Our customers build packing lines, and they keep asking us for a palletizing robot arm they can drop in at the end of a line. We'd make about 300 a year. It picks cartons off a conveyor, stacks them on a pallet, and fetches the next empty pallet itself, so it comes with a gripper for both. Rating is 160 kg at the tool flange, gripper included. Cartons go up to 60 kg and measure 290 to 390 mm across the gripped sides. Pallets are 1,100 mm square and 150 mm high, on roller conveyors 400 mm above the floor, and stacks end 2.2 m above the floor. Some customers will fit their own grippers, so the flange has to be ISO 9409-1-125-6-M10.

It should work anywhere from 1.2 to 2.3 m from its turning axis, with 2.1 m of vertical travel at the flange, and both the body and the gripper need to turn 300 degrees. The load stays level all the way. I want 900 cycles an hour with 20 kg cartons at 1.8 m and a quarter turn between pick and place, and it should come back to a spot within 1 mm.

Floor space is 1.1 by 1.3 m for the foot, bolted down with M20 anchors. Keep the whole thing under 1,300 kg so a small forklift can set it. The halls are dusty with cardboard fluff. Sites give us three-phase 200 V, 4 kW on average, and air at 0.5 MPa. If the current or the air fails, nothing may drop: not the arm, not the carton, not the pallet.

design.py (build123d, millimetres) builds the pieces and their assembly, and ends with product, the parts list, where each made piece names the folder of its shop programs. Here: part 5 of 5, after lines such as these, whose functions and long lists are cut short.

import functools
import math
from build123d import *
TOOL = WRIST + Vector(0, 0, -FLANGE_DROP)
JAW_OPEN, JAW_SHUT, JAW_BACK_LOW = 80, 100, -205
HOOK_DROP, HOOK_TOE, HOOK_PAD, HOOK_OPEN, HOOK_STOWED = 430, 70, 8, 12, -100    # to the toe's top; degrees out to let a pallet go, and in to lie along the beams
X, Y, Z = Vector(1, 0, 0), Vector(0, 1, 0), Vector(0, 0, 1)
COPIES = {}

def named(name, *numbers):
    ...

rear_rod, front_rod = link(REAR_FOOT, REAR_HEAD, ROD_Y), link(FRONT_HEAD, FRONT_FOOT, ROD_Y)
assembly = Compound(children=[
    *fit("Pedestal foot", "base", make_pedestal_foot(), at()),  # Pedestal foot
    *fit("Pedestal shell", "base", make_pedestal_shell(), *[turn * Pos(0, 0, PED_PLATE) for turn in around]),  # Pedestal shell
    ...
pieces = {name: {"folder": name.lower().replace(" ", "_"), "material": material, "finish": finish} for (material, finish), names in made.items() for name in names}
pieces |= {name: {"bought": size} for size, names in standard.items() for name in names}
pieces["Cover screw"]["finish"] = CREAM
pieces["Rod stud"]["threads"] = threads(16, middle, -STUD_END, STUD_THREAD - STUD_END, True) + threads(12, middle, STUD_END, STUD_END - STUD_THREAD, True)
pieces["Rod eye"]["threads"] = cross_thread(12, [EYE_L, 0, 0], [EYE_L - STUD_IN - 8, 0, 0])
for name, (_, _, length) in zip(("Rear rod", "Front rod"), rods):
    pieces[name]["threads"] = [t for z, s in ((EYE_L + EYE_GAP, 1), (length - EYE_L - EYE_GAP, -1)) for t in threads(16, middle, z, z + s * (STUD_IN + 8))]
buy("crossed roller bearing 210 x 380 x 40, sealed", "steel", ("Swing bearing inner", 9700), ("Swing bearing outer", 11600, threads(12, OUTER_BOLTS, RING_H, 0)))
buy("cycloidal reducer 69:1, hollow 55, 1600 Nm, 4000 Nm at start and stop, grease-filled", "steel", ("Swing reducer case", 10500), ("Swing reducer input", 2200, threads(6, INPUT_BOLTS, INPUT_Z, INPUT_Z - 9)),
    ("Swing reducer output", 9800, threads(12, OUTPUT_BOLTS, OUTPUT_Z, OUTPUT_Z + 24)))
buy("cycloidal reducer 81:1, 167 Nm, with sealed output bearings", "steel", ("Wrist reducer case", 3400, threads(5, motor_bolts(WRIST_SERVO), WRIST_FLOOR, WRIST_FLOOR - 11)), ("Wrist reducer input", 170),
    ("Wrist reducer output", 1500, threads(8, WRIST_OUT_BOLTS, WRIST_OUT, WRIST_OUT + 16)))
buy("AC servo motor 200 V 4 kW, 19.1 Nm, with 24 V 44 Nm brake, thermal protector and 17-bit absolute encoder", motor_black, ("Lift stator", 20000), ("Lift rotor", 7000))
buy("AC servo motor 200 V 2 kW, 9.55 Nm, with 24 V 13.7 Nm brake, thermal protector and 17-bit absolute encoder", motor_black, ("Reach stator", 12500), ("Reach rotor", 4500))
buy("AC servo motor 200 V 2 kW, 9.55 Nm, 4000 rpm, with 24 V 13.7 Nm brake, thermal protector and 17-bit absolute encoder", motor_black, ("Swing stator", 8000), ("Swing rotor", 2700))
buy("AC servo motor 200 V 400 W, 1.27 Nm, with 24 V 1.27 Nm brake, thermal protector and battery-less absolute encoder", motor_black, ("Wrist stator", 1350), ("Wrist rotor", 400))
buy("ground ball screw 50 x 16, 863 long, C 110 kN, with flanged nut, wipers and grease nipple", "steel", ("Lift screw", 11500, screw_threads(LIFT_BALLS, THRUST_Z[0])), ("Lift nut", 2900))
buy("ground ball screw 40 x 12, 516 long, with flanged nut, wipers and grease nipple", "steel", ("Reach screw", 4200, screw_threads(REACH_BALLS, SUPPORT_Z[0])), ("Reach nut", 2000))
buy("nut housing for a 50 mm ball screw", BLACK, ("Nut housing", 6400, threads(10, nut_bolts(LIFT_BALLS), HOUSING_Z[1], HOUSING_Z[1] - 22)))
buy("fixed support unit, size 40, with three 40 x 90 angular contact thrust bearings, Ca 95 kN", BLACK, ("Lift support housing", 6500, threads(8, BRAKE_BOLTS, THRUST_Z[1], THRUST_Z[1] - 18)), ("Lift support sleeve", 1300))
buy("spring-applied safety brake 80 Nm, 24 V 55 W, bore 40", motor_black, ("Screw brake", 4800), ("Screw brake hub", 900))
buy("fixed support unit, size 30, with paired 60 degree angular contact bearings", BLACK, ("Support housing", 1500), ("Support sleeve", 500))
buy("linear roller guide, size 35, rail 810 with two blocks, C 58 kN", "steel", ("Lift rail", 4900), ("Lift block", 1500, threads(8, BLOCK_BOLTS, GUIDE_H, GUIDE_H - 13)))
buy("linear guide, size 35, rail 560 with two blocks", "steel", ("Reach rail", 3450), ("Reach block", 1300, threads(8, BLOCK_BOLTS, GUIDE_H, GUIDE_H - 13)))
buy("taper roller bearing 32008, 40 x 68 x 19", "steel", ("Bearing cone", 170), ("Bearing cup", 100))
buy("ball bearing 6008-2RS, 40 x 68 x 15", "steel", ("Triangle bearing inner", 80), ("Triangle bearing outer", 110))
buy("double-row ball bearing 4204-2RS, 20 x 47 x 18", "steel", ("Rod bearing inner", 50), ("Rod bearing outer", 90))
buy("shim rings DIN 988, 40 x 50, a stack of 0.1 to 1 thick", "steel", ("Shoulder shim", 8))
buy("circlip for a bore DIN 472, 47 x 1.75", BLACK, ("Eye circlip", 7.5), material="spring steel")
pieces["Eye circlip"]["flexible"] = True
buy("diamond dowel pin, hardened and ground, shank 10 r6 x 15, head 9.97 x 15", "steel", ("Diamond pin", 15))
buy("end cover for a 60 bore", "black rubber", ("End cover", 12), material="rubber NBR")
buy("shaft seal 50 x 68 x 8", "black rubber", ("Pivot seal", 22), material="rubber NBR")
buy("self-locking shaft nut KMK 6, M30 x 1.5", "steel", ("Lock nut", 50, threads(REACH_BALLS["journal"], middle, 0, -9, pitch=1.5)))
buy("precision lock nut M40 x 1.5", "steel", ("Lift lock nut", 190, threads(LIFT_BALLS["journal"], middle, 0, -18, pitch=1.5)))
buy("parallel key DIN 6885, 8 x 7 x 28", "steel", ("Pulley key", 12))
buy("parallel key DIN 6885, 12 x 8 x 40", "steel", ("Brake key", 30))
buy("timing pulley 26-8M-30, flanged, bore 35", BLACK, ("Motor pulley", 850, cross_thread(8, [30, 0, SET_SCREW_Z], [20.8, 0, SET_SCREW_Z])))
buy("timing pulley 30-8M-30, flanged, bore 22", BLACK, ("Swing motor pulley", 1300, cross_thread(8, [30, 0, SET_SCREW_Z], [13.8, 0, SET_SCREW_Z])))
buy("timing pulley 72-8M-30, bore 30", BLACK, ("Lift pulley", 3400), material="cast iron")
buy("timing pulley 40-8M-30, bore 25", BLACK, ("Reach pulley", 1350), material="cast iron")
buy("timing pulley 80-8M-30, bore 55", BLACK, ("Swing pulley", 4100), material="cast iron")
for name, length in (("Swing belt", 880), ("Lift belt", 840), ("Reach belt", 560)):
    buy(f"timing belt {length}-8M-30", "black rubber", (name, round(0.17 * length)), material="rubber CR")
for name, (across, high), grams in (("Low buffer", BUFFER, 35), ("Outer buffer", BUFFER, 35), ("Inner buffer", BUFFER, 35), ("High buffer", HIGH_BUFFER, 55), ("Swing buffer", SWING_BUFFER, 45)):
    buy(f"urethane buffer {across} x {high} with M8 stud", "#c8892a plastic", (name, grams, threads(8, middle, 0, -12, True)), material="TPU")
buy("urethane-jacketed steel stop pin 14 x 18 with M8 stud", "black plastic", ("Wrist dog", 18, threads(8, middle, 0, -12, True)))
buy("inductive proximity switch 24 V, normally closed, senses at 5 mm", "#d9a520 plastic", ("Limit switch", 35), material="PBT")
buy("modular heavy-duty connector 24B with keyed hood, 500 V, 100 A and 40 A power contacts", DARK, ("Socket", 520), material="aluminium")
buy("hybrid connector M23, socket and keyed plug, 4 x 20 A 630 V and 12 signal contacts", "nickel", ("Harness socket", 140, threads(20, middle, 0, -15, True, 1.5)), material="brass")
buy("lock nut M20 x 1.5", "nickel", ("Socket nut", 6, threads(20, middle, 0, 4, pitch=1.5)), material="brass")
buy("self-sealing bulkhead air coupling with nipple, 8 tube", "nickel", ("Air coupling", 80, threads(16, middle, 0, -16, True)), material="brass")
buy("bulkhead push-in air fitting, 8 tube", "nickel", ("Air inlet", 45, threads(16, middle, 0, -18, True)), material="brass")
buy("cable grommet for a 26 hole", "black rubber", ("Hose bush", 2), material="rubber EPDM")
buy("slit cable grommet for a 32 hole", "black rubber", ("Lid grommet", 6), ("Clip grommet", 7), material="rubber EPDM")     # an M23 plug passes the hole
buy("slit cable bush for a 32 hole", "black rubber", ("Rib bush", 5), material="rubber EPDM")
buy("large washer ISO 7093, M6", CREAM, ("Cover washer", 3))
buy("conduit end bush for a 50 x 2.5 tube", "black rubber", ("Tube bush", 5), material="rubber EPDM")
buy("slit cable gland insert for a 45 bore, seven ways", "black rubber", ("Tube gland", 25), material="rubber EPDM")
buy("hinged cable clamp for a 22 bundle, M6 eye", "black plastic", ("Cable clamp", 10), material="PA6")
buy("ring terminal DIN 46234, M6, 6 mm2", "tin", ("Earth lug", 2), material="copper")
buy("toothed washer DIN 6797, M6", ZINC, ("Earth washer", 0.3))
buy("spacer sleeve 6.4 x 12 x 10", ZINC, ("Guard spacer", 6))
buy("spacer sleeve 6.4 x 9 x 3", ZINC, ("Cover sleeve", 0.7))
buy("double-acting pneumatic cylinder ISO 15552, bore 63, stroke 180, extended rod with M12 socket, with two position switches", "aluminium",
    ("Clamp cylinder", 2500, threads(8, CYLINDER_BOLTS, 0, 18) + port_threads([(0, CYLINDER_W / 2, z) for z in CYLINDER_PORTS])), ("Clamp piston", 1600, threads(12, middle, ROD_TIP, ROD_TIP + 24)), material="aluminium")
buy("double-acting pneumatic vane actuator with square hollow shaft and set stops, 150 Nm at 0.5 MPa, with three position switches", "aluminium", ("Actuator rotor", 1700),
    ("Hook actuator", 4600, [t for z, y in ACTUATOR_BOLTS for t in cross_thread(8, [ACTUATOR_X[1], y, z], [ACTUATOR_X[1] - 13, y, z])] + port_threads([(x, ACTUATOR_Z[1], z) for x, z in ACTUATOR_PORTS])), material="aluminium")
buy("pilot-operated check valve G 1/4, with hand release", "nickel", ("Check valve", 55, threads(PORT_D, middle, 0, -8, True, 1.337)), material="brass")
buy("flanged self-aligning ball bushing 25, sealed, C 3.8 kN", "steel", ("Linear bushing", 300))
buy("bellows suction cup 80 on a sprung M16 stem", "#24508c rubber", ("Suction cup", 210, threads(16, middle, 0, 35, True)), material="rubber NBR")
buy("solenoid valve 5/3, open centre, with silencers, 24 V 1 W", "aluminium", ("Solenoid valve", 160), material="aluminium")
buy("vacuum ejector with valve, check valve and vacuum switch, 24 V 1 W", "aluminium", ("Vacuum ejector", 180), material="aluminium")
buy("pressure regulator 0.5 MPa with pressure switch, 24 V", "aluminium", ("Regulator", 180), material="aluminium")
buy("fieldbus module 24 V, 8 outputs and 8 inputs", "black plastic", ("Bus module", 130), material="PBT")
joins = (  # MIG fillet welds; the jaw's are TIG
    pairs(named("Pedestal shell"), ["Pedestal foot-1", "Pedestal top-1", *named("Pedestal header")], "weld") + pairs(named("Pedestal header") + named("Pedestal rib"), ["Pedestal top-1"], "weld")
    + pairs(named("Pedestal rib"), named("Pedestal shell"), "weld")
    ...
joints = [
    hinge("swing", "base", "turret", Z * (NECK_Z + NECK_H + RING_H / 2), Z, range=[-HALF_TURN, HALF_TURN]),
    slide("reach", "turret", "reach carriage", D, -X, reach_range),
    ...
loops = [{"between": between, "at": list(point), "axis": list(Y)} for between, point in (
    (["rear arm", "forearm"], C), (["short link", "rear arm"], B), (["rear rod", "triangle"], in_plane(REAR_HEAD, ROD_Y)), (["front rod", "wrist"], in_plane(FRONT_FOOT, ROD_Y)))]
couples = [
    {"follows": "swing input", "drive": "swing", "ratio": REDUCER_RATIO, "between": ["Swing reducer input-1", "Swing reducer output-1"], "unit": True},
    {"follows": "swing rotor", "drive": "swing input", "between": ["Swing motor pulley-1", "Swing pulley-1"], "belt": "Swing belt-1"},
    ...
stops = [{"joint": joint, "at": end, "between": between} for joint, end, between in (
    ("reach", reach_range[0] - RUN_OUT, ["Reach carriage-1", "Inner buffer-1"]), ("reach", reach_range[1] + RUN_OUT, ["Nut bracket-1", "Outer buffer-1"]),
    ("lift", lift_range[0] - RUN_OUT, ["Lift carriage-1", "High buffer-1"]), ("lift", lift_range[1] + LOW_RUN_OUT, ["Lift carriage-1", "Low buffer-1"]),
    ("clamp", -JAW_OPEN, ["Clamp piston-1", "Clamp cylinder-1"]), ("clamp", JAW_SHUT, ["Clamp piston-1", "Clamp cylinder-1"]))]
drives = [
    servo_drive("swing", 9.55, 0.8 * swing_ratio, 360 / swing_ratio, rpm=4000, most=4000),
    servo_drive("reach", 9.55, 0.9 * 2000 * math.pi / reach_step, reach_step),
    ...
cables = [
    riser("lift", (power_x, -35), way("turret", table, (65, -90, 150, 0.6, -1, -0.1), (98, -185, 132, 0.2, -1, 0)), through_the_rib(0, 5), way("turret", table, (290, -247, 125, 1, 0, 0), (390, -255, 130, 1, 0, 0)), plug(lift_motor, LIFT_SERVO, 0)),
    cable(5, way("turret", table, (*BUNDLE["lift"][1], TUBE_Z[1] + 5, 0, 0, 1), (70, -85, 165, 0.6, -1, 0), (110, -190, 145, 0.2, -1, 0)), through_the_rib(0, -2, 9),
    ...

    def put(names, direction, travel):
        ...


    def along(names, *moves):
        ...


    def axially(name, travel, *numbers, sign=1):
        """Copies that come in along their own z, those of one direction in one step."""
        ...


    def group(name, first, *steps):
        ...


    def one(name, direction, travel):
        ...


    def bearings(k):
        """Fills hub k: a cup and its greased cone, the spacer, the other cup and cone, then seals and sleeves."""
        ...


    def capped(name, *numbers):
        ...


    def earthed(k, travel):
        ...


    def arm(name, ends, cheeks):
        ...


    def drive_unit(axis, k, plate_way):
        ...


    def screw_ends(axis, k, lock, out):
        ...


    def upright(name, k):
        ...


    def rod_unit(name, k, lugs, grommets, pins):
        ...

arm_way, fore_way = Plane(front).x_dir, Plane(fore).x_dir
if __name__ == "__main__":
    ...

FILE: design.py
    order = [{"put": ["Pedestal foot-1"]}] + [step for part in (
        put(named("Pedestal shell"), Z, 100), axially("Pedestal header", 30), put(named("Pedestal rib"), Z, 180), one("Pedestal top", Z, 100),
        group("base", ["Base foot-1"], put(["Base shell-1"], Z, 50), put(["Base shell-2"], Y, 50), one("Base top", Z, 50)), put(["@base"], Z, 100),
        axially("Base bolt", 500), axially("Base nut", 40), earthed(1, 480),
        group("neck", ["Base plate-1"], one("Stop block", Z, 50), one("Neck", Z, 150), axially("Neck screw", 50)), put(["@neck"], Z, 100), axially("Plate screw", 60), axially("Swing buffer", 30),
        put(["Swing bearing inner-1", "Swing bearing outer-1"], Z, 60), axially("Inner ring screw", 70),
        upright("Left upright", 1), upright("Right upright", 2),
        group("frame", ["Turntable-1"], one("Swing dog", Z, 100), axially("Frame dowel", 25), axially("Diamond pin", 25, 1, 2, 3), put(["@left upright"], Z, 50), put(["@right upright"], Z, 50), axially("Upright screw", 60),
              put(["Front plate-1", "Cover post-1", "Brace-1"], Z, 50), axially("Foot screw", 50), put(named("Brace spacer"), X, 70), axially("Brace screw", 70), put(named("Rib bush"), -X, 30), earthed(2, 400),
              axially("Limit switch", 20, 5, 6, 7), axially("Switch screw", 25, *range(9, 15))),
        put(["@frame"], Z, 150), axially("Outer ring screw", 400), one("Reducer shim", Z, 500),
        put(["Swing reducer case-1", "Swing reducer output-1", "Swing reducer input-1"], Z, 500), axially("Reducer screw", 40), axially("Output screw", 80), axially("Low buffer", 30),
        drive_unit("Reach", 2, X), along(["@reach motor"], X * 100, Z * 500), axially("Plate washer", 15, 5, 6, 7, 8), axially("Motor plate screw", 40, 5, 6, 7, 8),
        drive_unit("Lift", 1, Z), put(["@lift motor"], Z, 300), axially("Plate washer", 15, 1, 2, 3, 4), axially("Motor plate screw", 40, 1, 2, 3, 4),
        one("Jack block", Z, 40), axially("Jack block screw", 45), one("Jack nut", Z, 40), axially("Jack screw", 50),
        along(["Swing pulley-1"], Z * 10, X * 30, Z * 400), axially("Swing pulley screw", 55), put(named("Post", 1, 2, 3, 4), -Y, 150), axially("Post", 400, 5, 6),
        group("swing motor", ["Swing stator-1", "Swing rotor-1"], one("Swing motor pulley", -Z, 70), axially("Swing set screw", 25), one("Swing motor plate", -Z, 80), axially("Swing motor screw", 35)),
        put(["@swing motor"], -Y, 250), axially("Swing plate washer", 15), [{"put": ["Swing belt-1"], "in_place": "wound"}],
        group("cable tube", ["Seat plate-1"], one("Cable tube", Z, 200), axially("Tube bush", 20), axially("Tube gland", 30)), put(["@cable tube"], Z, 600), along(named("Post screw"), Z * 115, Y * -150), axially("Seat screw", 400),
        axially("Board spacer", 20), one("Junction board", Y, 150), axially("Board screw", 40),
        put(["Lift support housing-1", "Lift support sleeve-1"], Z, 60), axially("Lift support screw", 90), put(["Screw brake-1", "Screw brake hub-1"], Z, 60), axially("Brake screw", 80),
        put(["Support housing-1", "Support sleeve-1"], X, 60), axially("Support screw", 55), axially("Buffer post", 20), axially("Buffer post screw", 45), axially("Outer buffer", 30),
        group("cross plate", ["Cross plate-1"], axially("Harness socket", 25, 1), axially("Air coupling", 25, 1)), put(["@cross plate"], Z, 850), axially("Cross plate screw", 65),
        group("reach screw", ["Reach screw-1", "Reach nut-1"], one("Nut bracket", X, 250), axially("Reach nut screw", 45)), along(["@reach screw"], X * 110, Z * 600), screw_ends("Reach", 2, "Lock nut", X),
        group("left deck beam", ["Left deck beam-1"], axially("Limit switch", 20, 1, 2), axially("Switch screw", 25, 1, 2, 3, 4)), put(["@left deck beam"], Z, 600), one("Right deck beam", Z, 600), axially("Beam screw", 85),
        axially("Limit switch", 20, 3, 4), axially("Switch screw", 25, 5, 6, 7, 8), *[along([f"{name}-1"], Y * 65, Z * 700) for name in ("Cable clamp", "Clamp screw")],
        put(named("Reach rail"), Z, 30), axially("Lift rail", 30), axially("Rail screw", 45), axially("Inner buffer", 30),
        put(named("Reach block", 3, 4), -X, 450), put(named("Reach block", 1, 2), -X, 330), put(named("Lift block", 3, 4), Z, 400), put(named("Lift block", 1, 2), Z, 240),
        group("reach carriage", ["Reach carriage-1"], one("Rod bracket", Z, 50), axially("Rod bracket screw", 45), axially("Block dowel", 30), axially("Diamond pin", 30, 4, 5)), put(["@reach carriage"], Z, 450), axially("Reach block screw", 45), axially("Nut bracket screw", 50),
        arm("Front arm", (1, 2), named("Front arm cheek") + named("Top cheek", 1, 2)),
        group("short link", ["Link plate-1"], put(named("Hub", 2, 4), Y, 150), put(["Link plate-2"], Y, 100), bearings(2), bearings(4)),
        *[group(f"pivot block {k}", [f"Pivot block-{k}"], axially("Bearing cup", 50, 12 + k), axially("Bearing cone", 50, 12 + k), axially("Pivot seal", 30, 12 + k, sign=-1), axially("Seal sleeve", 30, 12 + k, sign=-1)) for k in (1, 2)],
        group("shoulder", ["@front arm"], put(["@short link"], -arm_way, 200), one("Shoulder pin", Y, 250), axially("Shoulder shim", 40), put(["@pivot block 1"], -Y, 60), put(["@pivot block 2"], Y, 60), capped("Small cap", 1, 2), axially("End cover", 20)),
        put(["@shoulder"], Z, 450), axially("Pivot block screw", 60),
        arm("Rear arm", (3, 4), named("Rear arm cheek") + named("Top cheek", 3, 4)),
        group("lift carriage", ["Lift carriage-1"], put(named("Lift lug"), -X, 50), put(["Hub-1"], Y, 150), bearings(1),
              put(["@rear arm"], arm_way, 200), put(["Pivot pin-1"], Y, 200), capped("Pivot cap", 1, 2)),
        along(["@lift carriage"], X * 40, Z * 700), axially("Lift block screw", 45), put(["Pivot pin-2"], Y, 200), capped("Pivot cap", 3, 4),
        axially("Switch dog", 20), axially("Dog screw", 20),
        one("Nut housing", X, 150), axially("Nut housing screw", 130), group("lift screw", ["Lift screw-1", "Lift nut-1"], one("Brake key", X, 20)), put(["@lift screw"], Z, 900),
        screw_ends("Lift", 1, "Lift lock nut", Z), axially("Lift nut screw", 45),
        *[group(name.lower(), [name + "-1"], axially("High buffer", 30, k)) + put(["@" + name.lower()], Z, 50) for k, name in enumerate(("Upright cap", "Head plate"), 1)], axially("Upright cap screw", 60),
        group("forearm", ["Forearm side-1"], put(["Forearm back-1", "Forearm belly-1"], Y, 50), put(named("Hub", 3, 5, 6), Y, 150), put(["Forearm side-2"], Y, 50), bearings(3), bearings(5), bearings(6)),
        put(["@forearm"], arm_way, 300), put(["Pivot pin-3"], Y, 200), capped("Pivot cap", 5, 6), one("Elbow pin", Y, 260), axially("Seal sleeve", 80, 15),
        group("triangle", ["Triangle-1"], one("Triangle hub", Y, 60), put(["Triangle bearing inner-1", "Triangle bearing outer-1"], Y, 40), one("Triangle spacer", -Y, 60), put(["Triangle bearing inner-2", "Triangle bearing outer-2"], -Y, 40)),
        put(["@triangle"], -Y, 80), capped("Pivot cap", 7, 8),
        rod_unit("Rear rod", 1, ["Harness clip-1", "Harness stay-1"], (1, 2), (1, 2)), along(["@rear rod"], Y * 16, arm_way * 160, Y * -16, Plane(rear_rod).y_dir * 400), axially("End washer", 10, 1, 2), axially("End screw", 25, 1, 2),
        rod_unit("Front rod", 2, named("Harness clip", 2, 3, 4), (3, 4, 5), (3,)), along(["@front rod"], Y * 16, Plane(front_rod).y_dir * 200), axially("End washer", 10, 3), axially("End screw", 25, 3), axially("Rod spacer", 20, 4),
        group("wrist", ["Wrist bracket-1"], put(["Wrist reducer case-1", "Wrist reducer input-1", "Wrist reducer output-1"], -Z, 60), axially("Wrist reducer screw", 40), axially("Wrist stop", 30), axially("Wrist stop screw", 55),
              put(["Wrist stator-1", "Wrist rotor-1"], Z, 250), axially("Wrist motor screw", 150), axially("Wrist lid", 120), axially("Lid screw", 20), axially("Wrist side screw", 20), axially("Lid grommet", 20),
              group("tool flange", ["Tool flange-1"], axially("Wrist dog", 20), axially("Flange dowel", 30, 1, sign=-1)), put(["@tool flange"], -Z, 40), axially("Flange screw", 50)),
        put(["@wrist"], fore_way, 300), put(["Pivot pin-4"], Y, 200), capped("Small cap", 3, 4), axially("Rod pin", 60, 4, sign=-1), axially("End washer", 10, 4), axially("End screw", 25, 4),
        group("jaw", ["Moving jaw-1"], put(named("Jaw rib"), -X, 50), put(named("Jaw shelf") + ["Cup shelf-1"], -X, 150), one("Jaw back", -X, 30), axially("Linear bushing", 30), axially("Bushing screw", 50), put(named("Guide rod"), X, 600),
              put(["Jaw pad-2"], X, 20), put(named("Suction cup"), -Z, 60), axially("Cup nut", 45)),
        group("valve cover", ["Valve cover-1"], axially("Harness socket", 25, 2), axially("Socket nut", 20), axially("Air coupling", 25, 2), axially("Air coupling nut", 20), axially("Hose bush", 15)),
        group("hand", ["Hand beam-1"], put(["Guide plate-1", "Cylinder plate-1"], Y, 50), put(["Hand beam-2"], Y, 50), put(["Hand plate-1", "Valve plate-1"], Z, 30), axially("Hand end", 30),
              put(["@jaw"], -Z, 250), axially("Guide rod screw", 35), along(["Clamp cylinder-1", "Clamp piston-1"], X * 35, Z * -300), axially("Cylinder screw", 35), along(["Piston screw-1"], X * -200, Z * -600),
              one("Fixed jaw", -X, 30), axially("Jaw screw", 35), put(["Jaw pad-1"], -X, 20),
              *[put([f"Hook actuator-{k}", f"Actuator rotor-{k}"], -Z, 120) for k in (1, 2)], axially("Actuator screw", 30), axially("Check valve", 100), axially("Hook shaft", 350), axially("Hook spacer", 90),
              axially("Hook", 30, 1, 3, sign=-1), axially("Hook", 30, 2, 4), axially("Hook pad", 30, 1, 3, sign=-1), axially("Hook pad", 30, 2, 4), axially("Hook washer", 10), axially("Hook screw", 25),
              *[axially(name, 30) for name in ("Solenoid valve", "Vacuum ejector", "Regulator", "Bus module")], axially("Valve screw", 45), put(["@valve cover"], Z, 60), axially("Valve cover screw", 15),
              group("riser", ["Hand riser-1"], axially("Flange dowel", 30, 2, sign=-1)), put(["@riser"], Z, 30)),
        put(["@hand"], -Z, 100), axially("Hand screw", 110),
        axially("Standoff stud", 60, *range(1, 9)), axially("Deck standoff", 30), axially("Long standoff", 60), axially("Short standoff", 30),
        *[along(named(name, *range(k, k + 4)), Z * -70, X * 300) + put(named(name, *range(k + 4, k + 8)), -X, 130) for name, k in (("Standoff stud", 9), ("Guard post", 1))],
        one("Lift belt guard", -Z, 65), one("Reach belt guard", -X, 65), axially("Guard screw", 20),
        axially("Guard spacer", 15), one("Swing belt guard", -Y, 30), axially("Swing guard screw", 35),
        one("Left cover", -Y, 400), one("Right cover", Y, 400), axially("Cover sleeve", 10), axially("Cover washer", 10), axially("Cover screw", 25),
        group("socket panel", ["Socket panel-1"], axially("Socket", 40), axially("Socket screw", 20), axially("Air inlet", 30), axially("Air inlet nut", 30)), put(["@socket panel"], Y, 60),
        axially("Base panel", 30), axially("Panel screw", 20), put(["Pedestal door-1"], X, 60), put(["Pedestal door-2"], -X, 60), axially("Door screw", 20),
    ) for step in part]

    bodies = {}
    for name, copies in COPIES.items():
        for k, (body, _) in enumerate(copies, 1):
            bodies.setdefault(body, []).append(f"{name}-{k}")

    product = {
        "name": "Fuji ACE EC-171 palletizing robot", "yearly": 300,
        "pieces": pieces, "bodies": bodies, "joins": joins, "joints": joints, "loops": loops, "couples": couples, "stops": stops, "drives": drives, "cables": cables, "order": order,
        "tools": [{"on": "Tool flange-1", "at": list(TOOL), "payload_kg": 160}],
        "stands": False, "mounted": ["Pedestal foot-1"],
        "show": [{"move": {"reach": 40, "lift": 30, "clamp": -JAW_OPEN, "rear hook": HOOK_STOWED, "front hook": HOOK_STOWED}, "seconds": 0.9},
                 {"move": {"lift": -45}, "seconds": 0.45}, {"move": {"clamp": 60}, "seconds": 0.5},
                 {"move": {"lift": 200, "reach": 50, "swing": 40, "wrist": -40}, "seconds": 1.2},
                 {"move": {"swing": 90, "reach": 140, "wrist": -90, "lift": 170}, "seconds": 1.3},
                 {"move": {"lift": 40}, "seconds": 0.6}, {"move": {"clamp": -40}, "seconds": 0.35},
                 {"move": {"lift": 160, "swing": 60, "reach": 70, "wrist": -50}, "seconds": 0.8},
                 {"move": {"swing": 0, "reach": 0, "lift": 0, "wrist": 0, "clamp": 0, "rear hook": 0, "front hook": 0}, "seconds": 1.2}],
        "spec": {"grams": 1110000, "volts": 200, "watts": 4000, "mates": [["Tool flange-1", "PCD 125"]]},
    }
